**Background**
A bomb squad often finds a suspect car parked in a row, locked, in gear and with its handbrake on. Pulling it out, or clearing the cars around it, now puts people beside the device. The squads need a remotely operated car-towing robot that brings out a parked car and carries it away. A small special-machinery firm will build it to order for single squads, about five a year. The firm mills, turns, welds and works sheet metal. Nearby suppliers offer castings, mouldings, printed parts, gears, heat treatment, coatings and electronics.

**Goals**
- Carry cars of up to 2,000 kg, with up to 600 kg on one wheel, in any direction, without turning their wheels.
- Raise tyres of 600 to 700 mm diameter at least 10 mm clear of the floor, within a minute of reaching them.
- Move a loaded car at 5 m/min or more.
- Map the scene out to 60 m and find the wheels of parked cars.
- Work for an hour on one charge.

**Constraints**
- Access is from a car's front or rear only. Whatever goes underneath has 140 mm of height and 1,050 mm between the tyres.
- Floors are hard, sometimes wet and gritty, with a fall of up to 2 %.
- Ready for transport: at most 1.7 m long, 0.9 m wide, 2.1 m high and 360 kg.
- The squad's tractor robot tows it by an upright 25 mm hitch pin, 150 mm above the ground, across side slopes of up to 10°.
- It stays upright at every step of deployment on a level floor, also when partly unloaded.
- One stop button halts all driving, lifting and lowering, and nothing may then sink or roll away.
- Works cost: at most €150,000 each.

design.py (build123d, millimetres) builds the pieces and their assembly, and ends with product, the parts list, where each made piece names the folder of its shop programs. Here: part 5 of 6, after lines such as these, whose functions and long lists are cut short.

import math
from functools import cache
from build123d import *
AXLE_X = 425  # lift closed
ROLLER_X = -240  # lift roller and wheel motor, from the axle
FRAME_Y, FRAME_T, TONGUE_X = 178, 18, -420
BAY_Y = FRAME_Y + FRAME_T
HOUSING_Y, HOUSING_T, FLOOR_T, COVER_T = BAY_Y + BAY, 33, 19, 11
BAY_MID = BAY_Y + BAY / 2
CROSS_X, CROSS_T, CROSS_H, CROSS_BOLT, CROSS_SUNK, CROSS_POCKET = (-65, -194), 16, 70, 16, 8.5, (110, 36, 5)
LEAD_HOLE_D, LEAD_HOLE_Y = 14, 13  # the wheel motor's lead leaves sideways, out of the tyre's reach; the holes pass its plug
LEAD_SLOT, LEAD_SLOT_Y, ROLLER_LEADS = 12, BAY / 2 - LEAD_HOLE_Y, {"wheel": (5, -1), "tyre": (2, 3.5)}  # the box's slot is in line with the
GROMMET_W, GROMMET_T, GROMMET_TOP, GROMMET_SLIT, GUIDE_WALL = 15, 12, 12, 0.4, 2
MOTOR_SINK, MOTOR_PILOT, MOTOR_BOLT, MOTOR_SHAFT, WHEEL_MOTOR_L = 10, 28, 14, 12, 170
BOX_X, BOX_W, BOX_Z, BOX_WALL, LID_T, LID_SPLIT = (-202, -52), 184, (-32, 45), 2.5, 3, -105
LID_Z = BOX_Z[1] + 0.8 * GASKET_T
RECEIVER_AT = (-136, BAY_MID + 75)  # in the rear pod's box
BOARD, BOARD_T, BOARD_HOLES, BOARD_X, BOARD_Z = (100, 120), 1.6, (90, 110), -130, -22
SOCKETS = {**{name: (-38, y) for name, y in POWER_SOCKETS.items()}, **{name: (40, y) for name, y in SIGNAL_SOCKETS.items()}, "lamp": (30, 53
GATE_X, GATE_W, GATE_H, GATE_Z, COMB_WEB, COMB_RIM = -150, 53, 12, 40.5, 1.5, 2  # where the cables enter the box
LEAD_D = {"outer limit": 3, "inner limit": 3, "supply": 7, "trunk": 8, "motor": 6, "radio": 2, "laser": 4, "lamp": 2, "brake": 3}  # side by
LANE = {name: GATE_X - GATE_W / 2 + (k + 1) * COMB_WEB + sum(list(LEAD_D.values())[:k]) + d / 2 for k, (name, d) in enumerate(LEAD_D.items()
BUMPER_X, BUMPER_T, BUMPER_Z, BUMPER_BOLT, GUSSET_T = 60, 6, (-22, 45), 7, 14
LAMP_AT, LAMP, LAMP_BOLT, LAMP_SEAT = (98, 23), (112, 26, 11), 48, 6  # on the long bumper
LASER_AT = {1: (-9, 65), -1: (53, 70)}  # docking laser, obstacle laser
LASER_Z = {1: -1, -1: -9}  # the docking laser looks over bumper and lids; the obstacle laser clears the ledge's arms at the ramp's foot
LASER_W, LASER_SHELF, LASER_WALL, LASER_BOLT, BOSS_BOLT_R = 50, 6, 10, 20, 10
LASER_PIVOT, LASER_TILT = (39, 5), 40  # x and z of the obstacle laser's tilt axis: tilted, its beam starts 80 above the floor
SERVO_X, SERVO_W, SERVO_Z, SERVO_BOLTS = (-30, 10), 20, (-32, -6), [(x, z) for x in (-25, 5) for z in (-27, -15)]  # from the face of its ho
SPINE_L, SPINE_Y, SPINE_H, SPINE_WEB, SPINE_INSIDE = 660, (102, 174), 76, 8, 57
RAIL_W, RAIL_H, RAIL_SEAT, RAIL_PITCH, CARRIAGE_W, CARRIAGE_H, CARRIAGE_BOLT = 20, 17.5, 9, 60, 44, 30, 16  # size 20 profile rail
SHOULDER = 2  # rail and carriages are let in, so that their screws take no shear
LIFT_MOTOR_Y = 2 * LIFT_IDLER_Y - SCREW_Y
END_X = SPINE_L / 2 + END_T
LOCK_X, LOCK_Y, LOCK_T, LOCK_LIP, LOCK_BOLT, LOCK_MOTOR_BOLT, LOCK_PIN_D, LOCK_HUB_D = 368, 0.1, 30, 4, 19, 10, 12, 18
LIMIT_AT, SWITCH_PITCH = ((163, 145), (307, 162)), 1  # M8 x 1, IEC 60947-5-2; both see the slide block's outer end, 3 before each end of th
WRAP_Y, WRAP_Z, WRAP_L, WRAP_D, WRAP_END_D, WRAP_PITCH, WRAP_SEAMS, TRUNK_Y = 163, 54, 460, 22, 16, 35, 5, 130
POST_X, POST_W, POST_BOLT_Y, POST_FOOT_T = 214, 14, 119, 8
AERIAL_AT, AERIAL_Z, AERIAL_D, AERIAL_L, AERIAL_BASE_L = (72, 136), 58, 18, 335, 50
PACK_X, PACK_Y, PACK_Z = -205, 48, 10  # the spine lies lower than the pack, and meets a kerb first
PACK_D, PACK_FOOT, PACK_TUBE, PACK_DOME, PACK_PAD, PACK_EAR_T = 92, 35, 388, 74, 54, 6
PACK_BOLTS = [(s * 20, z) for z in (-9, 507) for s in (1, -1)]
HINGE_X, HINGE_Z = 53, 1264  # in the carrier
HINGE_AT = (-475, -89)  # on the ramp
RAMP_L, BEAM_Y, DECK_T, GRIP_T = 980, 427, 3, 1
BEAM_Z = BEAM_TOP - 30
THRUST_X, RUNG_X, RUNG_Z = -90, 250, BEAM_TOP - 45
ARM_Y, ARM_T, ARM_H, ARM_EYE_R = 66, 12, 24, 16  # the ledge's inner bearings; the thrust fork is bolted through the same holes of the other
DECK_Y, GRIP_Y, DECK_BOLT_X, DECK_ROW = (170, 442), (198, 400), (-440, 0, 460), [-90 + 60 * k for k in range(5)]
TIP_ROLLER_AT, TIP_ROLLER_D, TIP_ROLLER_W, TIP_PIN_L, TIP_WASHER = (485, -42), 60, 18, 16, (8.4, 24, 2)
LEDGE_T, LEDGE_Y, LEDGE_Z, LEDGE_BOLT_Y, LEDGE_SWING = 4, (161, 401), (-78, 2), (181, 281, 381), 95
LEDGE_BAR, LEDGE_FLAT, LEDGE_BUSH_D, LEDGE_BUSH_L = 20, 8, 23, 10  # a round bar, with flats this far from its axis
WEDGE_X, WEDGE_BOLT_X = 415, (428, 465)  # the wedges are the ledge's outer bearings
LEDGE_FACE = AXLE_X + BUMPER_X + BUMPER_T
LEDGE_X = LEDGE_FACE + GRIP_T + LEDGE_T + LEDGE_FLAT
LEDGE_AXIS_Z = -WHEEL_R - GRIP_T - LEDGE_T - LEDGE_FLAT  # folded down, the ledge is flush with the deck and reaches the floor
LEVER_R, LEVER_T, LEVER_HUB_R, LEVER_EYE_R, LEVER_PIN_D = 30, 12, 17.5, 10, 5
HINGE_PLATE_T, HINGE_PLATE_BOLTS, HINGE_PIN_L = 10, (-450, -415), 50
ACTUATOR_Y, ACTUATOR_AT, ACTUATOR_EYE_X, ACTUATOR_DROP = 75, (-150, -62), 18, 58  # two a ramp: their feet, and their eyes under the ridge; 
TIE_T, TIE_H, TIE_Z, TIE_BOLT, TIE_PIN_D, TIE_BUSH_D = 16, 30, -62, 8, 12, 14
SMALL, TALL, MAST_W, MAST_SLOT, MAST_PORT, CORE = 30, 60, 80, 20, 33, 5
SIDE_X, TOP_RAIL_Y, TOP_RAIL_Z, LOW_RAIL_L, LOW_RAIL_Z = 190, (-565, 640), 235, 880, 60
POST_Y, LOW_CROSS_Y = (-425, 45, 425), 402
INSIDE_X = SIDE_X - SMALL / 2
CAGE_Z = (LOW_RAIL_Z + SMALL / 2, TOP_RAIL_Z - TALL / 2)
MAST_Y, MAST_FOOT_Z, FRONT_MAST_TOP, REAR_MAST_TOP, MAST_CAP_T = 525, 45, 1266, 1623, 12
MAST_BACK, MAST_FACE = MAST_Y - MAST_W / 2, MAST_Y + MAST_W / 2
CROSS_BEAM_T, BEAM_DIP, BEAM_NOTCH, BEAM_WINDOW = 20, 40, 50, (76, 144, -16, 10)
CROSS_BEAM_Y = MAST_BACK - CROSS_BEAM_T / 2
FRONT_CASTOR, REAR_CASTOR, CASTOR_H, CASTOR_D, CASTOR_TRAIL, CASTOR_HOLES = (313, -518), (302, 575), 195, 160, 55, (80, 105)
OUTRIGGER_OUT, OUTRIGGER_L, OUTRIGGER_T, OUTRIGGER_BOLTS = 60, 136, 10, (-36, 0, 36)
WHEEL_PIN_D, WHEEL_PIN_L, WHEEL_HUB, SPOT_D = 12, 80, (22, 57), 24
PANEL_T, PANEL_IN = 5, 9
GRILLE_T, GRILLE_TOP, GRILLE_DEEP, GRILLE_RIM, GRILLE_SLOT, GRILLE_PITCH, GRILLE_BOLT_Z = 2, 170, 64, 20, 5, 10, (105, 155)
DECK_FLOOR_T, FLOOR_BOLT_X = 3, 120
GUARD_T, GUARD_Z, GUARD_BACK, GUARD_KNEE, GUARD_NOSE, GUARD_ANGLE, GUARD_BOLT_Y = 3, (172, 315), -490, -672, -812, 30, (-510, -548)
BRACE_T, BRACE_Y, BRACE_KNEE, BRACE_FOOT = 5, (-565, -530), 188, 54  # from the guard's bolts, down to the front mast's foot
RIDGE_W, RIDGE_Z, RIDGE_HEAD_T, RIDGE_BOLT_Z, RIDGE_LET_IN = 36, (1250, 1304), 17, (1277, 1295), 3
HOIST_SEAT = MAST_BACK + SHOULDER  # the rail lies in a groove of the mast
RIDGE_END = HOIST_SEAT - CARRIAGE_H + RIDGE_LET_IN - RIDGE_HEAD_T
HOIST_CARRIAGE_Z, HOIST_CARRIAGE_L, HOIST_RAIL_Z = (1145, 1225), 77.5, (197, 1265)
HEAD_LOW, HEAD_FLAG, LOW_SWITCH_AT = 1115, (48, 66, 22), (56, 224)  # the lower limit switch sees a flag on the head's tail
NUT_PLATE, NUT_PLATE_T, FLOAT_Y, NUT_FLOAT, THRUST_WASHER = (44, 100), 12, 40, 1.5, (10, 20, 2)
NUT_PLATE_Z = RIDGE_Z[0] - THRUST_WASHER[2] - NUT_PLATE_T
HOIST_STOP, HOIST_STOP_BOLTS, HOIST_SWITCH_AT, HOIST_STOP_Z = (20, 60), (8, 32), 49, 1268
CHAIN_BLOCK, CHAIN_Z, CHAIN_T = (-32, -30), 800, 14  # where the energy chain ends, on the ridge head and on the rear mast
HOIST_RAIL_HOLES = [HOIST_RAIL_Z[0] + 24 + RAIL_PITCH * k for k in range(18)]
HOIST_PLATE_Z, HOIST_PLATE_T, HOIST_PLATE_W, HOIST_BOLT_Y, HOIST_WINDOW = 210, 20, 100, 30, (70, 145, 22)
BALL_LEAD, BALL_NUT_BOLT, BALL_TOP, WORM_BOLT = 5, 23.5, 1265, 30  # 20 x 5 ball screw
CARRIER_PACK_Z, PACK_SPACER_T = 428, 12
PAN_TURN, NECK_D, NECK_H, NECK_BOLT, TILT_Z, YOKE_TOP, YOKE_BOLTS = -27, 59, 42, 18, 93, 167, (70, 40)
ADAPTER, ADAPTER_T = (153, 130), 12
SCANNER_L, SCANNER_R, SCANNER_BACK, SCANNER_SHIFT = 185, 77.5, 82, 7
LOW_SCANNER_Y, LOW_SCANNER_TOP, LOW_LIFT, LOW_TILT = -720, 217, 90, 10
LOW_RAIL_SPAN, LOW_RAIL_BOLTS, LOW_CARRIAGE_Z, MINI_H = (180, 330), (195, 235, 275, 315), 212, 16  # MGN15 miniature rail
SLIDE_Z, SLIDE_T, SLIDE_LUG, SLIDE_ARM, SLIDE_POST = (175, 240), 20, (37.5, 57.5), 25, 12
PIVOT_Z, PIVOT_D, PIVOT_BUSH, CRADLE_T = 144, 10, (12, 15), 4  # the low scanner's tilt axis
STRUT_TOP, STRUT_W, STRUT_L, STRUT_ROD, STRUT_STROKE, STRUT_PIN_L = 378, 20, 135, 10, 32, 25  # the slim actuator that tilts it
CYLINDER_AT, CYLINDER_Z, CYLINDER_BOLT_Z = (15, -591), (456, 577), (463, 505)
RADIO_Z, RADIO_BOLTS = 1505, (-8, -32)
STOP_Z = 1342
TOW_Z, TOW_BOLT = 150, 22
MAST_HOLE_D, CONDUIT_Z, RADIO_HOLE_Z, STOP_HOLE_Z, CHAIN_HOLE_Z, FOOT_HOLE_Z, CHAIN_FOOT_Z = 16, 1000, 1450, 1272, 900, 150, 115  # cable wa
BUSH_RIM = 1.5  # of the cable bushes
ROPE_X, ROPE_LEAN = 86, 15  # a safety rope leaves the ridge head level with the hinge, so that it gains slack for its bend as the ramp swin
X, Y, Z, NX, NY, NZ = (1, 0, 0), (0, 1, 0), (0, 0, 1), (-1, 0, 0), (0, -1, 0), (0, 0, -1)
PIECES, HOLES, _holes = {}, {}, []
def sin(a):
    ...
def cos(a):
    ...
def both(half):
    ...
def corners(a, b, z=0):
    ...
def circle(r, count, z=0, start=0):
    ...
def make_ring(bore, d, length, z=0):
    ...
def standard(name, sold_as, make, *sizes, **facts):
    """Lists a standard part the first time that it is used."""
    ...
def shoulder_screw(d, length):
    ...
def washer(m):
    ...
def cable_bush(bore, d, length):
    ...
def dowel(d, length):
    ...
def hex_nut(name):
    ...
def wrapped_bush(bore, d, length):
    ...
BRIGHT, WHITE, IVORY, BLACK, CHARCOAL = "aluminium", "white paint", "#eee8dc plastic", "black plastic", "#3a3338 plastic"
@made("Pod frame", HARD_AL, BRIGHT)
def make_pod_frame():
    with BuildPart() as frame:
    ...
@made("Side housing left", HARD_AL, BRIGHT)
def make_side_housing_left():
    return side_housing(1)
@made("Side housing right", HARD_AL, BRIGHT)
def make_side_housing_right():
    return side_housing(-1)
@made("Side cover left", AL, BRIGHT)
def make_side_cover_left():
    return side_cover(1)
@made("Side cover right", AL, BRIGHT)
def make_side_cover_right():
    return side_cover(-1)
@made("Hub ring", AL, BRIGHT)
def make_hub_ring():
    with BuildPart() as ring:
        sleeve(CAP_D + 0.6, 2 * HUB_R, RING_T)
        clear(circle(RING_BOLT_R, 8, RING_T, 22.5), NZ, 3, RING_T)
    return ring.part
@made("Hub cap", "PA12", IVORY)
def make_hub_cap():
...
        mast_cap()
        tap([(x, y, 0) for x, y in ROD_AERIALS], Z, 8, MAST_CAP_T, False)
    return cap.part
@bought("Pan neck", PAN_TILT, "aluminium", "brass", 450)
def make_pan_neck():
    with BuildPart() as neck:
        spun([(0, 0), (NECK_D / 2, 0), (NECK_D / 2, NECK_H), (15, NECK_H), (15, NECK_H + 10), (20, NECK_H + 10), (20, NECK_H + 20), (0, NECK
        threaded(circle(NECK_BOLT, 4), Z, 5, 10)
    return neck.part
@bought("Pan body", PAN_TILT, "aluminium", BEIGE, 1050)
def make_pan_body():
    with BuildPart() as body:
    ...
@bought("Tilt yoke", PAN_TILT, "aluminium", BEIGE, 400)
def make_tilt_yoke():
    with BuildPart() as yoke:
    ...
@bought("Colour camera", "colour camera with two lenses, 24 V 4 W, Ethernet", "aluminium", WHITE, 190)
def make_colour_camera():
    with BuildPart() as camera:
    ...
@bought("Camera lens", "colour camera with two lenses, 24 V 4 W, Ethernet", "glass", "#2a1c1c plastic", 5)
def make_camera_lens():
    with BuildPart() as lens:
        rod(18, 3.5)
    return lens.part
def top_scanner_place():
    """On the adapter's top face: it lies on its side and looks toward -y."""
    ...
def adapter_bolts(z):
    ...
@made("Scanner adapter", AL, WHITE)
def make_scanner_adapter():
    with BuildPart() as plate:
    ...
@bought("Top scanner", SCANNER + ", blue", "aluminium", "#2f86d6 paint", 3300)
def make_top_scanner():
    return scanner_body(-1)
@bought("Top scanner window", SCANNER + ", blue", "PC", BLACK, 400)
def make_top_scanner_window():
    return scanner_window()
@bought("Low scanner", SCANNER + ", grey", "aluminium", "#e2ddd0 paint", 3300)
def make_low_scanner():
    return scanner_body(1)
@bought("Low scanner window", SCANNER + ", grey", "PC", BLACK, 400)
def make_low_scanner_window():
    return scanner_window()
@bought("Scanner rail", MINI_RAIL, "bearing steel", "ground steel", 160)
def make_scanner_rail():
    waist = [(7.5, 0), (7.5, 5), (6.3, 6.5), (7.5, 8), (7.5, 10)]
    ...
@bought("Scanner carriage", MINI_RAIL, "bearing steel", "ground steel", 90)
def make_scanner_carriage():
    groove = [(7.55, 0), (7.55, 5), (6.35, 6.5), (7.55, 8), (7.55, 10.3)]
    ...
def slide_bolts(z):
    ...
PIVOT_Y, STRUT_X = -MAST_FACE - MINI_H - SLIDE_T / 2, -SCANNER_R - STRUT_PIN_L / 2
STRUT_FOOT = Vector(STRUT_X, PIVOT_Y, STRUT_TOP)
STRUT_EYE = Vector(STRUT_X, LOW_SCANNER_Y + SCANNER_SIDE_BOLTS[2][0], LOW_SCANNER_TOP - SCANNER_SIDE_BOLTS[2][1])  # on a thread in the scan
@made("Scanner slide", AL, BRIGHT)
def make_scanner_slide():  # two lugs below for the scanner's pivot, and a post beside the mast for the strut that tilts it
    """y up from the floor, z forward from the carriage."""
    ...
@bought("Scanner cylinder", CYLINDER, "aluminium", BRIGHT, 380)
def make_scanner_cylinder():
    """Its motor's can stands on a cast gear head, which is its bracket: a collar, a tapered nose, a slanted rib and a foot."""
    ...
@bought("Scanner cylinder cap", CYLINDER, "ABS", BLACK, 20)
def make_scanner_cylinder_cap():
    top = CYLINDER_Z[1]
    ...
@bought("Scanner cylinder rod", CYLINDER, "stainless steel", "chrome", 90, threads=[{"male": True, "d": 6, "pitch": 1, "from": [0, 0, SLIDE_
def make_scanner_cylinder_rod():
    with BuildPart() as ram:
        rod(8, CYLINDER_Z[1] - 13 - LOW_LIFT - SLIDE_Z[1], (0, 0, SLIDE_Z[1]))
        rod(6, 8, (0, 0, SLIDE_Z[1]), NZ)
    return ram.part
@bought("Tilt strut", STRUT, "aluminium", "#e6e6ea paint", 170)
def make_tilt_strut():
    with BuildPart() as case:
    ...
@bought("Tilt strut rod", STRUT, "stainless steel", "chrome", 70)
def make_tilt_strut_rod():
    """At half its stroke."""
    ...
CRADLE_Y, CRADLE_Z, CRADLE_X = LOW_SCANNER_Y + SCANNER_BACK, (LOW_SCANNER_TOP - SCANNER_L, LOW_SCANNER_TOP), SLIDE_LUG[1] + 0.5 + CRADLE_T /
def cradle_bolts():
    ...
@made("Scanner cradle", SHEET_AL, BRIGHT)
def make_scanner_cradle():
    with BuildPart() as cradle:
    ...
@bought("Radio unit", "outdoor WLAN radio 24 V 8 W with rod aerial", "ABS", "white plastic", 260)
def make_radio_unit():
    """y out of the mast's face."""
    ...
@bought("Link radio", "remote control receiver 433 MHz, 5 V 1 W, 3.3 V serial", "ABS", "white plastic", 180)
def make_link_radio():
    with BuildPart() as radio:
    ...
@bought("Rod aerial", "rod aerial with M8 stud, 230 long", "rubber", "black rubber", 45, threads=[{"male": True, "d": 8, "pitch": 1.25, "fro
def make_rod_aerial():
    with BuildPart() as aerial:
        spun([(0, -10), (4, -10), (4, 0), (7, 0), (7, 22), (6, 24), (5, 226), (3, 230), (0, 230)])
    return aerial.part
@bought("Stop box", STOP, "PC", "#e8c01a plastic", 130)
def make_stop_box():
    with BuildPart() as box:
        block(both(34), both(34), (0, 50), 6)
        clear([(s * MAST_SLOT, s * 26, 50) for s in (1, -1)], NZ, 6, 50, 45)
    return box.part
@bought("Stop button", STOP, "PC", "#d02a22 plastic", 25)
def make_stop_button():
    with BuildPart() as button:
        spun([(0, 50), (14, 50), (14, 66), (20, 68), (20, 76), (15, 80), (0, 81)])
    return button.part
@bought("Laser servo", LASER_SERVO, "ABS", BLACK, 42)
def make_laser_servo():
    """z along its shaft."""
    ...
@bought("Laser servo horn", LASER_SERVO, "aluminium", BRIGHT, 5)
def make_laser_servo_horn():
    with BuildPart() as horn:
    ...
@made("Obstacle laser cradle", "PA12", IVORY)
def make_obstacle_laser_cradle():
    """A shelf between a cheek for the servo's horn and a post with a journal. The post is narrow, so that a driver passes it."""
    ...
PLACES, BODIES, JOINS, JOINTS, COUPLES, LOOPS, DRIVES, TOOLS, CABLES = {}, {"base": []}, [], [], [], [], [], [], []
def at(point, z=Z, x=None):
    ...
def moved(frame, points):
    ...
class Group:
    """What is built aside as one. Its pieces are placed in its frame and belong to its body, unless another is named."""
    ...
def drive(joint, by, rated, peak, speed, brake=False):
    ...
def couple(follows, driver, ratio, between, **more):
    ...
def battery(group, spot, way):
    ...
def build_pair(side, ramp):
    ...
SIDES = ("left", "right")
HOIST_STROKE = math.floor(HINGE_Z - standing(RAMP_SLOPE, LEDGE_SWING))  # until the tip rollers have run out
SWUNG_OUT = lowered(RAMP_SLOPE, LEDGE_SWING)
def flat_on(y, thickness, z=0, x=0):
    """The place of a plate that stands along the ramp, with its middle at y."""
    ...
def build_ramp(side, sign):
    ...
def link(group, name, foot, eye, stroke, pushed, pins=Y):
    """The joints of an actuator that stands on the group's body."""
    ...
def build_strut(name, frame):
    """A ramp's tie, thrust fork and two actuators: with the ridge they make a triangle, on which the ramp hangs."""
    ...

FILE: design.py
def load_ramp(carrier, side, ramp):
    """The pair slides in under the hoods, and the ledge closes the ramp below it."""
    last = Group("", ramp.frame, ramp.body)
    last.steps, name = carrier.steps, side + " ledge"
    motor = last.unit(between(LEDGE_FOOT, LEDGE_EYE), Z, ("Ledge motor", name + " actuator"), ("Ledge motor rod", name + " rod"))
    last.pin(FORK_W, LEDGE_FOOT, Y, ramp.body)
    pair = build_pair(side, ramp)
    last.add(pair, [(85, 0, 0), (0, 0, 300)])
    ledge, bush = Group(name, ramp.frame, name), wrapped_bush(LEDGE_BAR, LEDGE_BUSH_D, LEDGE_BUSH_L)
    bar = ledge.put("Ledge bar", at((LEDGE_X, 0, LEDGE_AXIS_Z), NY))
    ledge.put("Ledge lever", flat_on(0, LEVER_T, LEDGE_AXIS_Z, LEDGE_X), way=Y, travel=LEDGE_BAR_END + 15)
    ledge.put(dowel(LEVER_PIN_D, 32), Pos(LEDGE_X, 0, LEDGE_AXIS_Z - 16), join=(bar, "press"), travel=40)
    for s in (1, -1):
        for part, y, thick in (("Ledge arm", ARM_Y, ARM_T), ("Tip wedge", BEAM_INSIDE - LEDGE_BUSH_L / 2, LEDGE_BUSH_L)):
            eye = ledge.bushed(part, flat_on(s * y, thick), bush, Pos(LEDGE_X, LEDGE_AXIS_Z, (thick - LEDGE_BUSH_L) / 2), ramp.body)
            ledge.add(eye, (0, s, 0), LEDGE_BAR_END - y + 15)
        ledge.put("Roller crank", flat_on(s * CRANK_MID, LEVER_T, LEDGE_AXIS_Z, LEDGE_X), way=(0, s, 0), travel=30)
        ledge.put(dowel(LEVER_PIN_D, 32), Pos(LEDGE_X, s * CRANK_MID, LEDGE_AXIS_Z - 16), way=NZ, join=(bar, "press"), travel=40)
    plates = ledge.put("Ledge", *[at((LEDGE_FACE + GRIP_T, s * sum(LEDGE_Y) / 2, 0), X) for s in (1, -1)], way=NX)
    ledge.screws("Button", 6, 20, [(LEDGE_FACE + GRIP_T, s * y, LEDGE_AXIS_Z) for y in LEDGE_BOLT_Y for s in (1, -1)], NX)
    grips = [ledge.put("Ledge grip", at((LEDGE_FACE, s * sum(GRIP_Y) / 2, 0), X), way=NX, join=(plate, "glue")) for s, plate in zip((1, -1), plates)]
    pair.rest.append(grips[0])
    last.add(ledge, [(290, 0, 0), (0, 0, 200)])
    last.screws("Flange", 6, 45, moved(Pos(RUNG_X, 0, RUNG_Z), corners(15, ARM_Y, -SMALL / 2)), NZ)
    last.pin(CLEVIS_W, LEDGE_EYE, Y, name + " rod")
    for s, beam in ramp.beams.items():
        out, inward = (0, s, 0), (0, -s, 0)
        last.bolts(beam, LEDGE_BUSH_L, [(x, s * (BEAM_INSIDE - LEDGE_BUSH_L), BEAM_Z + 15) for x in WEDGE_BOLT_X], inward, aside=[(0, 0, -60), (0, 500 * s, 0)])
        hub = at((TIP_ROLLER_AT[0], s * LEDGE_BAR_END, TIP_ROLLER_AT[1]), out)
        last.put("Tip roller", hub * Pos(0, 0, 0.1), way=out, body=ramp.joint(f"{ramp.body} roller {s:+}", "hinge", name, hub.position, Y))
        last.put(standard("Hub washer", "large washer ISO 7093 M8", make_ring, *TIP_WASHER, material="steel", finish="blackened steel"), hub * Pos(0, 0, TIP_PIN_L - TIP_WASHER[2]), way=out, body=name)
        last.put(shoulder_screw(8, TIP_PIN_L), hub * Pos(0, 0, TIP_PIN_L), way=out, body=name)
    ledge.joint(name, "hinge", ramp.body, (LEDGE_X, 0, LEDGE_AXIS_Z), Y, [0, LEDGE_SWING])
    link(ramp, name, LEDGE_FOOT, LEDGE_EYE, [-LEDGE_STROKE, 0], name)
    drive(name, motor, 50, 60, 10, True)


def build_base(base):
    for s in (1, -1):
        base.bar("Bottom rail", at((s * SIDE_X, 0, LOW_RAIL_Z), Y, NX), (s, 0, 0))
        if s > 0:
            low = {e: base.bar("Bottom cross bar", at((0, e * LOW_CROSS_Y, LOW_RAIL_Z), X), NX) for e in (1, -1)}
        base.screws("Flange", 6, 45, [(s * (SIDE_X + SMALL / 2), y, LOW_RAIL_Z) for y in both(LOW_CROSS_Y)], (s, 0, 0))
    posts = [(x, y) for x in both(SIDE_X) for y in POST_Y]
    base.put("Post", *[Pos(x, y, CAGE_Z[0]) for x, y in posts])
    base.screws("Flange", 6, 45, [(x, y, LOW_RAIL_Z - SMALL / 2) for x, y in posts], NZ)
    base.put("Side panel", *[at((x - PANEL_T / 2, 0, 0), X) for x in both(SIDE_X)])

    bay = Group("computer bay", Pos(0, 0, CAGE_Z[0]), "base")
    bay.put("Bay floor", Location())
    for name, (x, y, *_) in FLOOR_UNITS.items():
        bay.put(name, Pos(x, y, DECK_FLOOR_T))
        bay.screws("Cap", 4, 10, unit_bolts(name), NZ)
    board = Pos(*FLOOR_BOARD, DECK_FLOOR_T)
    bay.put("Board pillar", *[board * Pos(p) for p in board_holes(0)])
    bay.put("Node board", board * Pos(0, 0, 8))
    bay.screws("Cap", 3, 6, moved(board, board_holes(8 + BOARD_T)), Z)
    base.add(bay, Z)
    for e, bar in low.items():
        base.bolts(bar, DECK_FLOOR_T, [(x, e * LOW_CROSS_Y, CAGE_Z[0] + DECK_FLOOR_T) for x in both(FLOOR_BOLT_X)], Z)
    for s in (1, -1):
        vent = Group(f"vent {s:+}", at((s * (SIDE_X - PANEL_T / 2), GRILLE_AT, 0), (s, 0, 0), (0, s, 0)), "base")
        vent.put("Grille frame", Location())
        vent.put("Grille", Location())
        vent.screws("Button", 5, 16, grille_bolts(PANEL_T + GRILLE_T), Z)
        vent.put(hex_nut("Nut M5"), *[at(p, NZ) for p in grille_bolts(0)], way=NZ)
        base.add(vent, Z, 200)

    rails = {s: base.bar("Top rail", at((s * SIDE_X, 0, TOP_RAIL_Z), Y, NX), Z) for s in (1, -1)}
    base.screws("Flange", 6, 70, [(x, y, TOP_RAIL_Z + TALL / 2) for x, y in posts], Z)
    beam = at((0, CROSS_BEAM_T - MAST_BACK, TOP_RAIL_Z), NY)
    base.put("Cross beam", beam, Rot(0, 0, 180) * beam)
    hoist = Group("hoist drive", Pos(0, 0, HOIST_PLATE_Z), "base")
    hoist.put("Hoist plate", Location())
    motor = hoist.unit(Location(), NZ, "Hoist motor", ("Hoist motor wheel", "hoist screw"))
    hoist.screws("Cap", 6, 30, corners(WORM_BOLT + 6, WORM_BOLT, HOIST_PLATE_T), Z)
    base.add(hoist, Z)
    for s, rail in rails.items():
        x = s * (SIDE_X + SMALL / 2)
        base.screws("Flange", 6, 45, [(x, y, TOP_RAIL_Z + z) for y in both(CROSS_BEAM_Y) for z in both(15)] + [(x, y, TOP_RAIL_Z - 15) for y in both(HOIST_BOLT_Y)], (s, 0, 0))
        spot, name = Pos(s * REAR_CASTOR[0], REAR_CASTOR[1], CASTOR_H), f"rear castor {s:+}"
        base.put("Rear outrigger", spot * Rot(0, 0, 90 - 90 * s), way=NZ)
        base.bolts(rail, OUTRIGGER_T, [(s * SIDE_X, REAR_CASTOR[1] + dy, CASTOR_H) for dy in OUTRIGGER_BOLTS], NZ, head="Cap")
        axle, fork = spot * at((0, CASTOR_TRAIL, CASTOR_AXLE), X), base.joint(name + " fork", "hinge", "base", spot.position, Z)
        plate, legs, wheel = base.unit(spot, NZ, "Swivel castor", ("Swivel castor fork", fork), ("Swivel castor wheel", base.joint(name, "hinge", fork, axle.position, X), axle))
        JOINTS[-2]["holds_by"], JOINTS[-1]["holds_by"] = [plate, legs], [legs, wheel]  # the pedal brakes both
        base.put("Castor buffer", spot * Pos(0, 0, OUTRIGGER_T))
        for k in (1, -1):
            base.screws("Cap", 8, 14, moved(spot, castor_bolts(-4)[k + 1:k + 3]), NZ, aside=[(30 * k, 0, 0)])
        for y, way in zip(TOP_RAIL_Y, (NY, Y)):
            base.put("Rail cap", at((s * SIDE_X, y, TOP_RAIL_Z), way), way=way, join=(rail.steps[0]["put"][0], "press"))
    base.put("Sensor converter", Pos(BLUE_BOX_X, -CROSS_BEAM_Y, TOP_RAIL_Z + TALL / 2))
    base.screws("Button", 6, 12, [(BLUE_BOX_X + x, -CROSS_BEAM_Y, TOP_RAIL_Z + TALL / 2 + 4) for x in both(BLUE_BOX_BOLT)], Z)
    base.put("Drive converter", Pos(-INSIDE_X, *CONVERTER_AT))
    base.bolts(rails[-1], 4, [(4 - INSIDE_X, CONVERTER_AT[0] + y, CONVERTER_AT[1]) for y in both(CONVERTER_BOLT)], X)
    base.put("Brake chopper", Pos(*CHOPPER_AT))
    base.bolts(rails[-1], 4, moved(Pos(*CHOPPER_AT), chopper_bolts()), X, aside=[(0, 0, 150)])

    # The support is locked on the screw at the bench, while its nut can be reached; then both go down into plate and motor.
    spindle = Group("hoist spindle", Pos(0, 0, HOIST_TOP), "hoist screw")
    shaft, nut = spindle.unit(Location(), Z, "Ball screw", ("Ball nut", "hoist", Pos(0, 0, NUT_PLATE_Z - HOIST_TOP)))
    spindle.unit(Location(), NZ, ("Screw support", "base"), "Screw support sleeve")
    spindle.put("Support nut", Location(), way=NZ)
    base.add(spindle, Z)
    for s in (1, -1):
        base.screws("Cap", 5, 25, [p for p in support_bolts(HOIST_TOP + 15) if s * p[0] > 0], Z, aside=[(0, 0, 40), (400 * s, 0, 0)])
    base.joint("hoist", "slide", "base", (0, 0, HINGE_Z), Z, [-HOIST_STROKE, 0], after=SWUNG_OUT)
    base.joint("hoist screw", "hinge", "base", (0, 0, HOIST_TOP), Z)
    couple("hoist screw", "hoist", -360 / BALL_LEAD, (shaft, nut), unit=True)
    drive("hoist", motor, 3300, 6000, 25, True)

    masts = {}
    for e, name in ((-1, "Front mast"), (1, "Rear mast")):
        end = Group("", Rot(0, 0, 90 + 90 * e), "base")
        end.steps = base.steps
        mast = masts[e] = end.bar(name, Pos(0, -MAST_Y, MAST_FOOT_Z), NY, 8)
        end.bolts(mast, CROSS_BEAM_T, moved(beam, beam_bolts(0)), Y, head="Flange")
        for face, z in MAST_WAYS[name]:
            end.put(cable_bush(14, MAST_HOLE_D, 4), at(Vector(0, -MAST_Y, z) + Vector(face) * MAST_W / 2, face), way=face, join=(mast.steps[0]["put"][0], "press"), travel=20)
        end.put("Mast foot", at((0, -MAST_BACK, LOW_RAIL_Z), Y), way=NZ)
        end.bolts(mast, SMALL + MAST_FOOT_L, [(x, SMALL / 2 - LOW_CROSS_Y, LOW_RAIL_Z) for x in both(MAST_SLOT)], Y, head="Cap", washers=True)
        end.put("Hoist rail", at((MAST_SLOT, -HOIST_SEAT, 0), Y, Z), way=Y, travel=30)
        end.bolts(mast, RAIL_SEAT - SHOULDER, [(MAST_SLOT, RAIL_SEAT - HOIST_SEAT, z) for z in HOIST_RAIL_HOLES], Y, 5, "Cap", nuts=["Rail slot bar"])
        end.put("Hoist carriage", *[at((MAST_SLOT, -HOIST_SEAT, z), Y, Z) for z in HOIST_CARRIAGE_Z], body="hoist", travel=180)
        lug = HOIST_STOP[0] / 2
        if e > 0:
            spots = [Pos(MAST_SLOT, lug - MAST_BACK, HOIST_STOP_Z), Pos(-MAST_W / 2 - lug, -MAST_Y - MAST_SLOT, CHAIN_Z) * Rot(0, 0, 90)]
        else:
            spots = [Pos(-MAST_SLOT, lug - MAST_BACK, FRONT_MAST_TOP - HOIST_STOP[1])]
            end.put("Hoist switch", at((LOW_SWITCH_AT[0], -MAST_BACK, LOW_SWITCH_AT[1]), NY), way=NY, travel=30)
        for spot in spots:
            out = tuple(round(v) for v in Plane(spot).y_dir)
            end.put("Hoist stop", spot, way=out, travel=30)
            end.bolts(mast, 2 * lug, moved(spot, [(0, lug, z) for z in HOIST_STOP_BOLTS]), out)
            if e < 0:
                end.put("Hoist switch", at(moved(Pos(-lug, 0, 0) * spot, [(0, 0, HOIST_SWITCH_AT)])[0], NX), way=NX, travel=30)
    eye = at((0, MAST_FACE, TOW_Z), Y)
    base.put("Tow eye", eye, way=Y)
    base.bolts(masts[1], 8, moved(eye, tow_bolts(8)), Y, head="Cap")
    return rails, masts


def fit_front_wheels(base, rails):
    """They follow the ledges, whose bars rise past the wheels' rims."""
    for s, rail in rails.items():
        front = Group(f"front outrigger {s:+}", Pos(s * FRONT_CASTOR[0], FRONT_CASTOR[1], CASTOR_H) * Rot(0, 0, 90 - 90 * s), "base")
        front.put("Front outrigger", Location())
        front.put("Wheel cheek", *[at((0, 0, 0), (k, 0, 0), (0, k, 0)) for k in (1, -1)], way=NZ)
        front.screws("Countersunk", 5, 20, leg_bolts(OUTRIGGER_T), Z)
        front.put("Front wheel", at((0, 0, CASTOR_AXLE), X), way=NZ, body=front.joint(f"front wheel {s:+}", "hinge", "base", (0, 0, CASTOR_AXLE), X), travel=140)
        front.put(shoulder_screw(WHEEL_PIN_D, WHEEL_PIN_L), at((-WHEEL_PIN_L / 2, 0, CASTOR_AXLE), NX), way=NX)
        front.put(hex_nut("Nut M10"), at((WHEEL_PIN_L / 2, 0, CASTOR_AXLE), X), way=X)
        base.add(front, (s, 0, 0), 160)
        base.bolts(rail, OUTRIGGER_T, [(s * SIDE_X, FRONT_CASTOR[1] + dy, CASTOR_H) for dy in OUTRIGGER_BOLTS], NZ, head="Cap")


def build_ridge(base):
    ridge, heads = Group("ridge", Location(), "hoist"), []
    ridge.put("Ridge bar", at((0, 0, RIDGE_Z[0]), Y, NX))
    for e, side in zip((-1, 1), SIDES):
        out, spot = (0, e, 0), at((0, e * RIDGE_END, HINGE_Z), (0, e, 0), (-e, 0, 0))
        head = ridge.put("Ridge head", spot, way=out)
        ridge.screws("Cap", 8, 35, [(0, e * (RIDGE_END + RIDGE_HEAD_T), z) for z in RIDGE_BOLT_Z], out)
        ridge.put("Hinge bush", *[spot * Pos(x, 0, RIDGE_HEAD_T) for x in both(HINGE_X)], way=out, join=(head, "press"))
        if e > 0:
            ridge.put("Hoist stop", spot * at((*CHAIN_BLOCK, RIDGE_HEAD_T + HOIST_STOP[0] / 2), Y, NX), way=out)
            ridge.screws("Button", 6, 30, moved(spot, chain_bolts(RIDGE_HEAD_T + HOIST_STOP[0])), out)
        fork = Pos(0, e * ACTUATOR_Y, RIDGE_Z[0])
        ridge.put("Ridge fork", fork, way=NZ)
        ridge.screws("Cap", 8, 60, moved(fork, ridge_fork_bolts(RIDGE_FORK_X)), X)
        fork = at((e * RIDGE_W / 2, 0, HINGE_Z), (e, 0, 0), Z)
        ridge.put("Tie fork", fork, way=(e, 0, 0))
        ridge.screws("Cap", 8, 25, moved(fork, TIE_FORK_BOLTS), (e, 0, 0))
        heads.append((e, side, spot))
    pad, low = standard("Thrust washer", "sintered bronze thrust washer {} x {} x {}".format(*THRUST_WASHER), make_ring, *THRUST_WASHER, material="bronze", finish="bronze"), RIDGE_Z[0] - 16
    ridge.put(pad, *[Pos(0, y, NUT_PLATE_Z + NUT_PLATE_T) for y in both(FLOAT_Y)], way=NZ)
    ridge.put("Nut plate", Pos(0, 0, NUT_PLATE_Z), way=NZ)
    ridge.put(washer(8), *[Pos(0, y, low) for y in both(FLOAT_Y)], way=NZ)
    ridge.put(shoulder_screw(8, 16), *[at((0, y, low), NZ) for y in both(FLOAT_Y)], way=NZ)
    for e, side, spot in heads:
        ridge.add(build_strut(side + " ramp", ramp_place(-e)), NZ)
        ridge.pin(TIE_FORK_W, (e * HINGE_X, 0, HINGE_Z), Y, "hoist", TIE_PIN_D)
        for s in (1, -1):
            ridge.pin(RIDGE_FORK_W, (e * ACTUATOR_EYE_X, s * ACTUATOR_Y, HINGE_Z - ACTUATOR_DROP), (0, s, 0), "hoist")
    base.add(ridge, Z, 500)
    base.screws("Cap", 6, 20, [(0, y, NUT_PLATE_Z - 10) for y in both(BALL_NUT_BOLT)], NZ, "hoist")
    ramps = {}
    for e, side, spot in heads:
        base.screws("Cap", 5, 14, moved(spot, hoist_carriage_bolts(5.5)), (0, -e, 0), "hoist")
    for e, side, spot in heads:
        ramp = ramps[side] = build_ramp(side, -e)
        hung = Group("", ramp.frame, ramp.body)
        hung.steps = base.steps
        hung.add(ramp, [(60, 0, 0), (0, 0, 300)])
        for s in (1, -1):
            hung.put(shoulder_screw(12, HINGE_PIN_L), at((HINGE_AT[0], s * (BEAM_INSIDE + HINGE_PIN_L), HINGE_AT[1]), (0, s, 0)), way=(0, s, 0), travel=68)
            hung.put(hex_nut("Thin nut M10"), at((HINGE_AT[0], s * (BEAM_INSIDE - HINGE_PLATE_T), HINGE_AT[1]), (0, -s, 0)), way=(0, -s, 0), travel=20)
        hung.screws("Flange", 6, 40, moved(Pos(THRUST_X, 0, RUNG_Z), corners(15, ARM_Y, -SMALL / 2)), NZ)
    return ramps


def build_head(base):
    top = Pos(0, -MAST_Y, FRONT_MAST_TOP + MAST_CAP_T)
    head = Group("head", top * Rot(0, 0, PAN_TURN), "tilt")
    straight = Rot(0, 0, -PAN_TURN)
    head.put("Front mast cap", straight * Pos(0, 0, -MAST_CAP_T), body="base")
    neck, body, yoke = head.unit(Location(), Z, ("Pan neck", "base", straight), ("Pan body", "pan"), "Tilt yoke")
    head.screws("Cap", 5, 20, moved(straight, circle(NECK_BOLT, 4, -MAST_CAP_T)), NZ, "base")
    head.joint("pan", "hinge", "base", (0, 0, NECK_H), Z, [-200, 160])  # a whole turn, placed so that the conduit reaches round the mast either way
    head.joint("tilt", "hinge", "pan", (0, 0, TILT_Z), X, [-120, 120])  # the unit's own range; the controller keeps the scanner off the mast and the stowed ramps
    drive("pan", (neck, body), 2, 4, 360, True)
    drive("tilt", (body, yoke), 12, 24, 240, True)
    base.add(head, Z)
    for x, y, z in corners(MAST_PORT, MAST_PORT, -6.5):  # the driver reaches each of them beside the pan body, once that is turned by 45 degrees
        base.screws("Cap", 6, 20, moved(top, [(x, y, z)]), Z, aside=[(3 * x, 0, 0)])
    head = Group("", head.frame, "tilt")
    head.steps = base.steps
    head.put("Scanner adapter", Pos(0, 0, YOKE_TOP))
    head.screws("Cap", 5, 12, corners(YOKE_BOLTS[0] / 2, YOKE_BOLTS[1] / 2, YOKE_TOP + ADAPTER_T - 5.5), Z)
    head.unit(Pos(0, 0, YOKE_TOP + ADAPTER_T) * top_scanner_place(), Z, "Top scanner", "Top scanner window")
    for s in (1, -1):
        head.screws("Cap", 6, 20, [p for p in adapter_bolts(YOKE_TOP) if p[0] * s > 0], NZ, aside=[(40 * s, 0, 0)])
    camera = Pos(-73, 0, TILT_Z)
    head.unit(camera, NX, "Colour camera", *[("Camera lens", None, camera * at((-25, -21, z), NY)) for z in both(12.5)])
    head.screws("Cap", 4, 35, moved(camera, [(-29, y, y * 1.5) for y in both(14)]), NX)
    return head


def build_low_scanner(base, mast):
    lift, tilt = "scanner lift", "scanner tilt"
    base.put("Scanner rail", at((MAST_SLOT, -MAST_FACE, 0), NY, Z), way=NY)
    base.bolts(mast, 5.5, [(MAST_SLOT, -MAST_FACE - 5.5, z) for z in LOW_RAIL_BOLTS], NY, 3, "Cap")
    base.put("Scanner carriage", at((MAST_SLOT, -MAST_FACE, LOW_CARRIAGE_Z), NY, Z), body=lift, travel=150)
    slide, spot = Group("scanner slide", Location(), lift), at((0, -MAST_FACE - MINI_H, 0), NY)
    plate = slide.put("Scanner slide", spot)
    for s in (1, -1):
        slide.put(wrapped_bush(PIVOT_D, *PIVOT_BUSH), at((s * SLIDE_LUG[1], PIVOT_Y, PIVOT_Z), (-s, 0, 0)) * Pos(0, 0, 1), way=(s, 0, 0), join=(plate, "press"), travel=25)
    strut = slide.unit(between(STRUT_FOOT, STRUT_EYE, X), NY, ("Tilt strut", tilt + " actuator"), ("Tilt strut rod", tilt + " rod"))
    slide.put(shoulder_screw(8, STRUT_PIN_L), at(STRUT_FOOT + (STRUT_PIN_L / 2, 0, 0), X), way=X, travel=45)
    base.add(slide, NY)
    base.screws("Cap", 3, 25, moved(spot, slide_bolts(SLIDE_T)), NY, lift)
    case, cap, ram = base.unit(Pos(*CYLINDER_AT, 0), Z, "Scanner cylinder", "Scanner cylinder cap", ("Scanner cylinder rod", lift))
    base.bolts(mast, 5, [(-MAST_SLOT, -MAST_FACE - 5, z) for z in CYLINDER_BOLT_Z], NY, aside=[(0, -40, 0)])
    eye = Group("low scanner", Location(), tilt)
    eye.put("Scanner cradle", Location())
    eye.unit(at((0, LOW_SCANNER_Y, LOW_SCANNER_TOP), NZ, NX), NY, "Low scanner", "Low scanner window")
    eye.screws("Cap", 6, 12, cradle_bolts(), Y)
    base.add(eye, NY)
    base.pin(round(2 * CRADLE_X + CRADLE_T), (0, PIVOT_Y, PIVOT_Z), X, tilt, PIVOT_D)
    base.put(shoulder_screw(8, STRUT_PIN_L), at(STRUT_EYE - (STRUT_PIN_L / 2, 0, 0), NX), way=NX, body=tilt, travel=45)
    base.joint(lift, "slide", "base", (MAST_SLOT, -MAST_FACE - 8, LOW_CARRIAGE_Z), Z, [0, LOW_LIFT])
    base.joint(tilt, "hinge", lift, (0, PIVOT_Y, PIVOT_Z), X, list(both(LOW_TILT)), after={lift: 10})
    link(slide, tilt, STRUT_FOOT, STRUT_EYE, list(both(STRUT_STROKE / 2)), tilt, X)
    drive(lift, (case, ram), 200, 300, 15, True)
    drive(tilt, strut, 11, 11, 10, True)


def build_robot():
    base = Group("carrier", Location(), "base")
    rails, masts = build_base(base)
    ramps = build_ridge(base)
    head = build_head(base)
    build_low_scanner(base, masts[-1])
    base.put("Mast brace", Location(), way=NZ, travel=240)
    shared, foot = brace_bolts()
    base.screws("Button", 6, 18, foot, NZ)
    base.put("Guard", Location(), way=NY)
    for s, rail in rails.items():
        out = (s, 0, 0)
        base.bolts(rail, GUARD_T, [p for p in guard_bolts(s) if p[1] > BRACE_Y[1]], (-s, 0, 0), aside=[(0, 0, 110)])
        base.bolts(rail, GUARD_T + BRACE_T, shared[s], (-s, 0, 0))
        base.put("Battery spacer", *[at((s * MAST_W / 2, -MAST_Y, CARRIER_PACK_Z + z), out) for y, z in PACK_BOLTS[::2]], way=out)
        points = battery(base, at((s * (MAST_W / 2 + PACK_SPACER_T + PACK_PAD), -MAST_Y, CARRIER_PACK_Z), Z, (-s, 0, 0)), out)
        base.bolts(masts[-1], PACK_SPACER_T + PACK_EAR_T, points, out, head="Cap", washers=True)
    top = Pos(0, MAST_Y, REAR_MAST_TOP)
    base.put("Rear mast cap", top)
    base.screws("Cap", 6, 20, moved(top, corners(MAST_PORT, MAST_PORT, MAST_CAP_T - 6.5)), Z)
    base.put("Rod aerial", *[top * Pos(x, y, MAST_CAP_T) for x, y in ROD_AERIALS])
    for name, spot, out in (("Radio unit", at((MAST_SLOT, MAST_BACK, RADIO_Z), Z, NX), NY), ("Link radio", at((-MAST_W / 2, MAST_Y + MAST_SLOT, RADIO_Z - 20), Z, Y), NX)):
        base.put(name, spot, way=out)
        base.bolts(masts[1], 4, moved(spot, [(0, 4, z) for z in RADIO_BOLTS]), out)
    stop = at((0, MAST_FACE, STOP_Z), Y)
    base.unit(stop, Y, "Stop box", "Stop button")
    base.bolts(masts[1], 5, moved(stop, [(s * MAST_SLOT, s * 26, 5) for s in (1, -1)]), Y, head="Cap")
    for side, ramp in ramps.items():
        load_ramp(base, side, ramp)
    fit_front_wheels(base, rails)
    wire_carrier(base, head, ramps)
    groups = []
    steps = base.order(groups)
    return groups + steps


# ======================================================================== cables
LEAD, RED_LEAD, BLUE_LEAD, ORANGE_LEAD, WHITE_LEAD, ETHERNET = "black rubber", "#c8281e rubber", "#1f4fb4 rubber", "#e07a20 rubber", "#e4e2dc rubber", "#1b7f94 rubber"


def to_socket(board, name):
    """The last points of a cable that comes down into a socket of a node board."""
    return moved(board, [(*SOCKETS[name], BOARD_T + z) for z in (20, 0)])

def wire_bogie(bogie, pods):
    spine = bogie.body

    def on_pod(e, *points):
        return [pods[e]] + [(e * (AXLE_X + x), *rest) for x, *rest in points]

    def board(e):
        return at((e * (AXLE_X + BOARD_X), BAY_MID, BOARD_Z), Z, (e, 0, 0))

    def into_box(e, socket, way=Y, lane=None):
        """Through its lane in the comb, and down to its socket."""
        end = to_socket(board(e), socket)
        return on_pod(e, *[(LANE[lane or socket], BAY_Y + y, GATE_Z, *way) for y in (-1, 10)]) + [(end[0][0], (3 * end[0][1] + BAY_Y) / 4, 26), *end]

    def slack(e, y, socket, reach):
        """A loop from the spine to a pod, long enough for the lift's stroke."""
        x, turn = e * reach, (FRAME_Y + 2 - y) / 2
        return [spine, (x - e * turn, y, WRAP_Z)] + [pods[e], (x, y + turn, WRAP_Z), (x - e * turn, y + 2 * turn, WRAP_Z - 1), (e * (AXLE_X + LANE[socket] + 12), FRAME_Y + 4, GATE_Z + 3)]

    def lead(e, socket, finish, *way):
        bogie.cable(LEAD_D[socket], finish, *way, *into_box(e, socket))

    lead(1, "trunk", LEAD, pods[-1], *into_box(-1, "trunk", NY)[:0:-1], *slack(-1, TRUNK_Y, "trunk", 355)[:2:-1], spine, (-330, TRUNK_Y, WRAP_Z, *X),
         *[(x, WRAP_Y, WRAP_Z, *X) for x in both(WRAP_L / 2)], (300, TRUNK_Y + 4, WRAP_Z), *slack(1, TRUNK_Y, "trunk", 355))
    lead(-1, "supply", RED_LEAD, (PACK_X, 24, 26 + PACK_Z), (PACK_X - 24, 32, 46), (PACK_X - 38, 72, 50), (PACK_X - 62, 112, WRAP_Z), *slack(-1, 118, "supply", 360))
    lead(-1, "motor", LEAD, (-245, LIFT_MOTOR_Y + 12, 22), (-252, 92, 42), (-280, 106, WRAP_Z), *slack(-1, 108, "motor", 366))
    lead(1, "motor", LEAD, (LOCK_X, LOCK_Y + LOCK_T + 54, 15), (LOCK_X, 102, 40), (LOCK_X + 6, 126, WRAP_Z), *on_pod(1, (-64, 165, 54), (LANE["motor"] + 14, FRAME_Y + 4, 46)))
    top = SPINE_H / 2 + 11.5
    (x, y), (outer_x, outer_y) = LIMIT_AT
    lead(1, "inner limit", BLUE_LEAD, (x, y, top), (x + 10, y - 1, top + 7), (POST_X, AERIAL_AT[1] + 2, AERIAL_Z - 5), (285, 142, 43), *slack(1, 142, "inner limit", 345))
    lead(1, "outer limit", ORANGE_LEAD, (outer_x, outer_y, top), (outer_x + 6, outer_y - 6, top + 7), *slack(1, 148, "outer limit", 350))
    lid = LID_Z + LID_T + 1.5
    x, y = AERIAL_AT
    bogie.cable(2, LEAD, (x + AERIAL_D / 2 + 2, y, AERIAL_Z, *X), (x + 50, y - 3, 48), (POST_X, y - 3, AERIAL_Z - 5), (290, 118, 42), (END_X + 10, 112, 54),
                *on_pod(1, (-52, 150, 61), (-100, 190, 58), (-116, 208, lid + 1), (-118, BAY_MID - 69, lid)))
    bogie.cable(1.5, LEAD, *on_pod(1, (-150, BAY_MID - 1, lid), (-150, BAY_MID - 21, lid)))
    lead(1, "radio", LEAD, *on_pod(1, (LANE["radio"], BAY_MID - 69, lid), (LANE["radio"], BAY_Y, lid + 1), (LANE["radio"], BAY_Y - 9, GATE_Z + 5)))
    bogie.cable(LEAD_D["outer limit"], LEAD, *on_pod(1, *[(LANE["outer limit"], HOUSING_Y - y, GATE_Z, *NY) for y in (0, 14)], (-110, 325, 26)), *to_socket(board(1), "camera"))
    lead(1, "lamp", LEAD, *on_pod(1, (BUMPER_X + BUMPER_T, *LAMP_AT), (40, *LAMP_AT), (-20, LAMP_AT[0], 36), (-58, 118, 50), (-80, FRAME_Y - 6, 51), (-112, FRAME_Y + 2, 48)))
    x, y = RECEIVER_AT
    bogie.cable(3, RED_LEAD, *on_pod(-1, (x, y, BOX_Z[0] + BOX_WALL + 30, *Z), (x + 6, y - 16, 16), (-108, BAY_MID - 26, 16)), *to_socket(board(-1), "stop"))
    for e in pods:
        # Both leads of the roller pass the cross plate at the axle's height, behind the roller, where no tyre comes.
        hole_y, gap, ring, inside = BAY_Y + LEAD_HOLE_Y, CROSS_X[1] - CROSS_T / 2 - 1.5, RECESS_R + 1.1, GROMMET_X + GROMMET_T + GUIDE_WALL
        d, z = ROLLER_LEADS["wheel"]
        bogie.cable(d, LEAD, *on_pod(e, (ROLLER_X, HOUSING_Y + MOTOR_SINK - WHEEL_MOTOR_L, z, *NY), (ROLLER_X + 18, hole_y, z, e, 0, 0), (inside, hole_y, z, e, 0, 0),
                                     (-153, hole_y + 18, 3), (-164, BAY_MID + 14 * e - 16, 16)), *to_socket(board(e), "wheel"))
        d, z = ROLLER_LEADS["tyre"]
        bogie.cable(d, LEAD, *on_pod(e, *[(ROLLER_X + ring * cos(a), RING_Y, ring * sin(a)) for a in (TAPE_ARC[0], 68, 50)], (gap - 3, RING_Y - 3, 26), (gap, RING_Y - 14, 25), (gap, hole_y + 14, 20),
                                     (gap, hole_y, 10), (gap + 7, hole_y, z, e, 0, 0), (inside, hole_y, z, e, 0, 0), (-146, hole_y + 12, 12), (-100, BAY_MID - 37 * e - 8, 14)), *to_socket(board(e), "tyre"))
        lead(e, "brake", RED_LEAD, *on_pod(e, (-12, FRAME_Y - 10, 33), (-22, FRAME_Y - 8, 44), (-60, FRAME_Y + 8, 43), (-112, FRAME_Y + 8, 42)))
        (x, y), z = LASER_AT[e], LASER_Z[e]
        lead(e, "laser", LEAD, pods[e] + " laser" * (e < 0), *on_pod(e, (x - LASER_W / 2, y + 16, z + 11), (x - LASER_W / 2 - 6, y + 18, z + 23))[1:],
             *on_pod(e, (x / 2 - 38, y + 24, 36), (-56, 124, 47), (-80, FRAME_Y - 2, 48), (-116, FRAME_Y + 4, 45)))
    x, y, z = LASER_PIVOT[0] + SERVO_X[0], HORN_Y + SERVO_Z[0] + 3, LASER_PIVOT[1]
    bogie.cable(LEAD_D["outer limit"], LEAD, *on_pod(-1, (x, y, z, *X), (x - 20, y + 18, z + 6), (-18, 66, 30), (-34, 98, 47), (-60, 120, 53), (-90, FRAME_Y - 4, 57), (-150, FRAME_Y, 58),
                                                     (LANE["outer limit"] + 4, FRAME_Y + 4, GATE_Z + 7)), *into_box(-1, "radio", lane="outer limit"))


def wire_carrier(base, head, ramps):
    board, deck = Pos(*FLOOR_BOARD, CAGE_Z[0] + DECK_FLOOR_T + 8), CAGE_Z[0] + DECK_FLOOR_T
    pack_x, mast = MAST_W / 2 + PACK_SPACER_T + PACK_PAD, MAST_W / 2

    def contactor(dx, z=45):
        x, y = FLOOR_UNITS["Contactor"][:2]
        return [(x + dx, y - 70, deck + z), (x + dx, y - 35, deck + z)]

    def switch(dx):
        x, y = FLOOR_UNITS["Network switch"][:2]
        return [(x + dx, y - 95, deck + 45), (x + dx, y - 60, deck + 25)]

    def computer(dx, end=-1):
        y = FLOOR_UNITS["Main computer"][1]
        return [(dx, y + end * 135, deck + 45), (dx, y + end * 100, deck + 35)]

    def drives(dy, dz):
        """Out of the drive converter's terminals."""
        return [(x - INSIDE_X, CONVERTER_AT[0] + dy, CONVERTER_AT[1] + dz) for x in (50, 75)]

    def sensors(dx, z):
        """Out of the sensor converter's back."""
        return [(BLUE_BOX_X + dx, 18 - CROSS_BEAM_Y, z), (BLUE_BOX_X + dx, 48 - CROSS_BEAM_Y, z - 10)]

    # supply
    base.cable(7, RED_LEAD, (-pack_x - 8, -MAST_Y - 20, CARRIER_PACK_Z), (-95, -556, 402), (-58, -552, 398), (-47, -520, 340), (-46, -480, 290), (-36, -420, 270), (-40, -350, 160), *to_socket(board, "supply"))
    base.cable(7, RED_LEAD, (pack_x - 24, -MAST_Y - 20, CARRIER_PACK_Z), (92, -546, 398), (133, -540, 355), (150, -490, 300), (140, -420, 270), (110, -290, 170), *contactor(-4))
    base.cable(7, RED_LEAD, *contactor(14)[::-1], (60, -270, 190), (-50, -355, 194), *drives(10, -26)[::-1])
    base.cable(6, BLUE_LEAD, (-pack_x + 10, -MAST_Y + 20, CARRIER_PACK_Z), (-104, -502, 400), (-122, -498, 390), (-124, -498, TOP_RAIL_Z + TALL / 2 + 108))
    base.cable(5, WHITE_LEAD, (-pack_x + 16, -MAST_Y - 22, CARRIER_PACK_Z), (-94, -548, 385), (-106, -548, 345), (-150, -540, 296), (-160, -462, 282), (-120, -422, 215), (30, -290, 170), *contactor(-14))  # from a pack's minus pole to the contactor
    base.cable(4, LEAD, *to_socket(board, "brake")[::-1], (60, -300, 130), *contactor(4, 20))
    base.cable(6, LEAD, *sensors(-14, 290), (-112, -420, 190), (-110, -330, 160), (-146, -200, 140), (-130, 40, 140), *computer(-90))
    base.cable(4, LEAD, *sensors(-6, 290), (-118, -320, 170), *switch(-30))
    for dx in both(11):
        x, y = CHOPPER_AT[0] + dx, CHOPPER_AT[1]
        base.cable(5, BLUE_LEAD, (x, y - 3, CHOPPER_TOP + 8, *NY), (x + 8, y - 50, CHOPPER_TOP + 4), (-72 + dx / 2, y - 70, 300), *drives(dx / 2 - 12, 24)[::-1])
    x, y = FLOOR_UNITS["Stop transmitter"][:2]
    base.cable(3, RED_LEAD, *to_socket(board, "stop")[::-1], (56, -262, 126), (x - 48, y + 24, deck + 22), (x - 30, y + 12, deck + 12))
    # data
    base.cable(5, ETHERNET, *switch(30)[::-1], (-30, -195, 125), (-30, -60, 110), *computer(-40))
    base.cable(5, LEAD, *to_socket(board, "trunk")[::-1], (-20, -280, 130), (-8, -150, 105), *computer(0))
    base.cable(5, LEAD, *to_socket(board, "wheel")[::-1], (-50, -320, 170), (-70, -372, 186), *drives(-10, -26)[::-1])
    # drives
    base.cable(8, LEAD, *drives(0, -8), (-20, -330, 205), (28, -250, 184), (28, -198, HOIST_PLATE_Z - 28))
    base.cable(4, LEAD, *drives(-12, 36), (-66, -425, 282), (-62, -480, 290), (-60, -545, 280), (-66, -568, 305), "scanner tilt actuator", (STRUT_X + 14, PIVOT_Y + 12, STRUT_TOP - 40), (STRUT_X, PIVOT_Y + 3, STRUT_TOP - 22))
    base.cable(4, LEAD, *drives(12, 36), (-56, -430, 284), (-50, -480, 300), (-45, -525, 365), (-40, -572, 430), (-34, -574, 560), (-22, -582, 598), (CYLINDER_AT[0] - 13, CYLINDER_AT[1], CYLINDER_Z[1] + 14))
    # One cable for each ramp goes up inside the rear mast, through an energy chain to the ridge, and over to the ramp at its hinge.
    lane, lug = mast + 2 + CHAIN_T / 2, HOIST_STOP[0] / 2
    fixed, moving = (lane, MAST_Y + MAST_SLOT + lug + CHAIN_T / 2, CHAIN_Z + 30), (lane, MAST_BACK - CHAIN_T / 2, HINGE_Z - 15)
    base.cable(CHAIN_T, BLACK, (*fixed, *NZ), (*fixed[:2], CHAIN_Z - 75, *NZ), "hoist", (*moving, *Z))  # the chain, 700 long, with its fixed end at half the stroke
    for side, ramp in ramps.items():
        s, y = -1 if side == "left" else 1, -42
        x, top = 3.5 * s, RIDGE_Z[1] + 4
        base.cable(7, LEAD, *drives(6 * s, 10), (-70 + x, -300, 215), (-70 + x, -120, 185), (-70 + x, 300, 180), (x - 20, 410, 130), (x, MAST_BACK - 14, CHAIN_FOOT_Z, *Y), (x, MAST_BACK + 14, CHAIN_FOOT_Z, *Y),
                   (4 * x, MAST_Y, CHAIN_FOOT_Z + 40, *Z), (x, MAST_Y + x, CHAIN_HOLE_Z - 26, *Z), (26, MAST_Y + x, CHAIN_HOLE_Z, *X), (mast + 2, MAST_Y + x, CHAIN_HOLE_Z, *X),
                   (66, MAST_Y + 20, CHAIN_HOLE_Z - 14), (lane + 6 + x, fixed[1], CHAIN_Z + 58), (lane + x, *fixed[1:], *NZ))
        base.cable(7, LEAD, "hoist", (lane + x, *moving[1:], *Z), (lane + x, moving[1], top - 14, *Z), (38 + x, RIDGE_END + 14, top + 14), (4 * x, RIDGE_END - 50, top, *NY), (4 * x, s * y + 50, top, *NY),
                   (s * 32, s * y, top - 8), ramp.body, *[ramp.point(p) for p in ((-462, y, -86), (-420, y + 4, -84), (-270, y + 4, -96), (-215, y + 8, -108), (-195, y - 7, -108))])
        # From the first actuator's gearbox the cable loops on to the second's, and from there under the upper rung to the ledge motor.
        ramp.cable(7, LEAD, (-185, y - 7, -100, *Y), (-185, -y + 7, -100, *Y))
        ramp.cable(6, LEAD, (-178, -y + 7, -108, *NY), (-160, 16, -119), (THRUST_X - 30, -6, RUNG_Z - 19), (THRUST_X + 30, -20, RUNG_Z - 19), (60, -36, -98), (RUNG_X, -36, -80), (RUNG_X + 70, -36, -70), (RUNG_X + 100, -36, -82))
        base.cable(10, "#3f74c8 rubber", "hoist", (s * 73, -RIDGE_END - 6, HINGE_Z, s * sin(ROPE_LEAN), 0, -cos(ROPE_LEAN)),
                   ramp.body, (s * ROPE_X, -448, 1140), (s * ROPE_X, -BEAM_Y - SMALL / 2 - 4, 1035))  # safety rope
    switch_x, switch_y = -MAST_SLOT - lug - 11.5, lug - MAST_BACK
    upper, lower = FRONT_MAST_TOP - HOIST_STOP[1] + HOIST_SWITCH_AT, TOP_RAIL_Z + TALL / 2 + 10
    base.cable(3, BLUE_LEAD, (switch_x, switch_y, upper, *NX), (-51, switch_y - 2, upper - 12), (-36, switch_y - 5, upper - 55), *[(-MAST_SLOT, -MAST_BACK + 1, z, *NZ) for z in (upper - 95, lower + 95)],
               (-36, switch_y - 5, lower + 55), (-54, switch_y + 4, lower + 8), (-50, -440, 268), (-10, -380, 170), *to_socket(board, "outer limit"))
    x, z = LOW_SWITCH_AT
    base.cable(3, ORANGE_LEAD, (x, -MAST_BACK - 11.5, z, *NY), (x + 14, -MAST_BACK - 24, z - 10), (x + 42, -MAST_BACK - 8, z - 38), (x + 36, -440, 172), (-6, -380, 166), *to_socket(board, "inner limit"))
    # head: the conduit carries these on to the mast, and they run down inside it
    boss = [(66, 46, TILT_Z + 32), (64, 21, TILT_Z + 21)]
    plug, plate = SCANNER_L / 2 + SCANNER_SHIFT + 22, YOKE_TOP + ADAPTER_T
    head.cable(5, ETHERNET, (plug, 30, plate + 32.5), (plug + 45, 30, plate + 34), (plug + 95, 34, plate + 52), (plug + 55, 56, plate + 108), (plug - 25, 92, plate + 118), (72, 92, plate + 30), (70, 78, YOKE_TOP - 8), *boss)
    head.cable(6, LEAD, (plug, 50, plate + 62.5), (plug + 30, 50, plate + 58), (plug + 58, 56, plate + 72), (plug + 26, 76, plate + 94), (plug - 30, 92, plate + 70), (80, 88, plate + 10), (76, 74, YOKE_TOP - 14), *boss)
    head.cable(4, ETHERNET, (-93, 25, TILT_Z), (-90, 50, TILT_Z + 6), (-50, 72, TILT_Z + 20), (30, 72, TILT_Z + 26), *boss)
    head.cable(3, LEAD, (-101, 25, TILT_Z - 8), (-96, 54, TILT_Z - 2), (-52, 77, TILT_Z + 14), (30, 77, TILT_Z + 21), *boss)
    conduit = (mast + BUSH_RIM + 13, 8 - MAST_Y, CONDUIT_Z + 20)  # 520 long and free down to here, behind the mast
    base.cable(26, "#b4b2b4 plastic", "tilt", head.point((71, 0, TILT_Z + 12)), head.point((112, 20, TILT_Z + 10)), "base", (166, -500, 1342), (160, -482, 1285), (112, -484, 1252), (70, -486, 1205),
               (56, -494, 1125), (*conduit, *NZ))
    for finish, dx, dz, ends in ((ETHERNET, -3, -3, switch(10)), (ETHERNET, -3, 3, switch(20)), (LEAD, 3, -3, sensors(10, 290)[::-1]), (LEAD, 3, 3, drives(-4, -17)[::-1])):
        base.cable(5, finish, (conduit[0] + dz, conduit[1] + dx - 4, conduit[2], *NZ), (mast - 2, dx - MAST_Y, CONDUIT_Z - dz, *NX), (18, dx - MAST_Y, CONDUIT_Z - dz, *NX),
                   (dx, -MAST_Y - dz, CONDUIT_Z - 30, *NZ), (dx, -MAST_Y - dz, FOOT_HOLE_Z + 30, *NZ), (dx, 18 - MAST_Y, FOOT_HOLE_Z + dz, *Y), (dx, -MAST_BACK + 10, FOOT_HOLE_Z + dz, *Y), (-40, -420, 170), *ends)
    # low scanner
    top, y = LOW_SCANNER_TOP + 22, LOW_SCANNER_Y + 30
    base.cable(6, ETHERNET, "scanner tilt", (45, y, top), (50, y + 6, top + 30), "base", (90, -630, 315), (113, -590, 355), (112, -520, 340), (95, -430, 275), (-10, -300, 175), *switch(-10))
    base.cable(6, LEAD, "scanner tilt", (-45, y, top), (-50, y + 6, top + 30), "base", (-96, -684, 296), (-134, -630, 292), (-128, -572, 285), (BLUE_BOX_X, BLUE_BOX[1][0] - CROSS_BEAM_Y, 285, *Y))
    # rear mast
    def down_mast(dx, dz, z, face):
        y = MAST_Y + face * mast
        return [(dx, y + face * 14, z + dz), (dx, y - face * 16, z + dz), (dx, MAST_Y + dz, z - 34), (dx, MAST_Y + dz, FOOT_HOLE_Z + 34), (dx, MAST_BACK + 16, FOOT_HOLE_Z + dz), (dx, MAST_BACK - 14, FOOT_HOLE_Z + dz)]

    base.cable(5, LEAD, (MAST_SLOT - 12, MAST_BACK - 14, RADIO_Z), (-6, 466, 1486), (-50, 464, 1482), (-84, 464, 1512), (-60, 460, 1544), (-22, 456, 1505), *down_mast(-3.5, -2, RADIO_HOLE_Z, -1), *computer(-20, 1))
    base.cable(4, WHITE_LEAD, (-mast - 10, MAST_Y + 8, RADIO_Z - 20), (-52, 505, 1462), (-36, 466, 1450), *down_mast(3.5, -2, RADIO_HOLE_Z, -1), (135, 360, 150), (140, 60, 140), (140, -200, 150), (60, -250, 135), *to_socket(board, "radio"))
    base.cable(5, LEAD, (0, MAST_FACE + 24, STOP_Z - 34), (0, MAST_FACE + 24, STOP_HOLE_Z + 14), *down_mast(0, 3.5, STOP_HOLE_Z, 1), (145, 365, 140), (150, 60, 130), (148, -200, 140), (70, -235, 130), *to_socket(board, "stop"))
    for k, (x, y) in enumerate(ROD_AERIALS):
        base.cable(3, LEAD, (x, MAST_Y + y, REAR_MAST_TOP + 2), (x * 0.8, MAST_Y + y, REAR_MAST_TOP - 60), (4 * k - 2, MAST_BACK + 22, RADIO_HOLE_Z + 8), (4 * k - 2, MAST_BACK - 10, RADIO_HOLE_Z + 4),
                   (10 + 8 * k, MAST_BACK - 18, RADIO_HOLE_Z + 25), (MAST_SLOT + 6 * k, MAST_BACK - 16, RADIO_Z))


ORDER = build_robot()

def copies(name):
    part = PIECES[name][0]()
    return [place * part for place in PLACES[name]]


def listing(name):
    """A piece's entry; a bought one lists the tapped holes that it comes with."""
    make, facts = PIECES[name]
    make()
    tapped = [{"male": False, "d": h["d"], "pitch": h["pitch"], "from": list(h["at"]), "to": [p + v * h["depth"] for p, v in zip(h["at"], h["way"])]}
              for h in HOLES[name] if h["kind"] == "tap" and "bought" in facts]
    return {**facts, "threads": facts.get("threads", []) + tapped} if tapped else facts
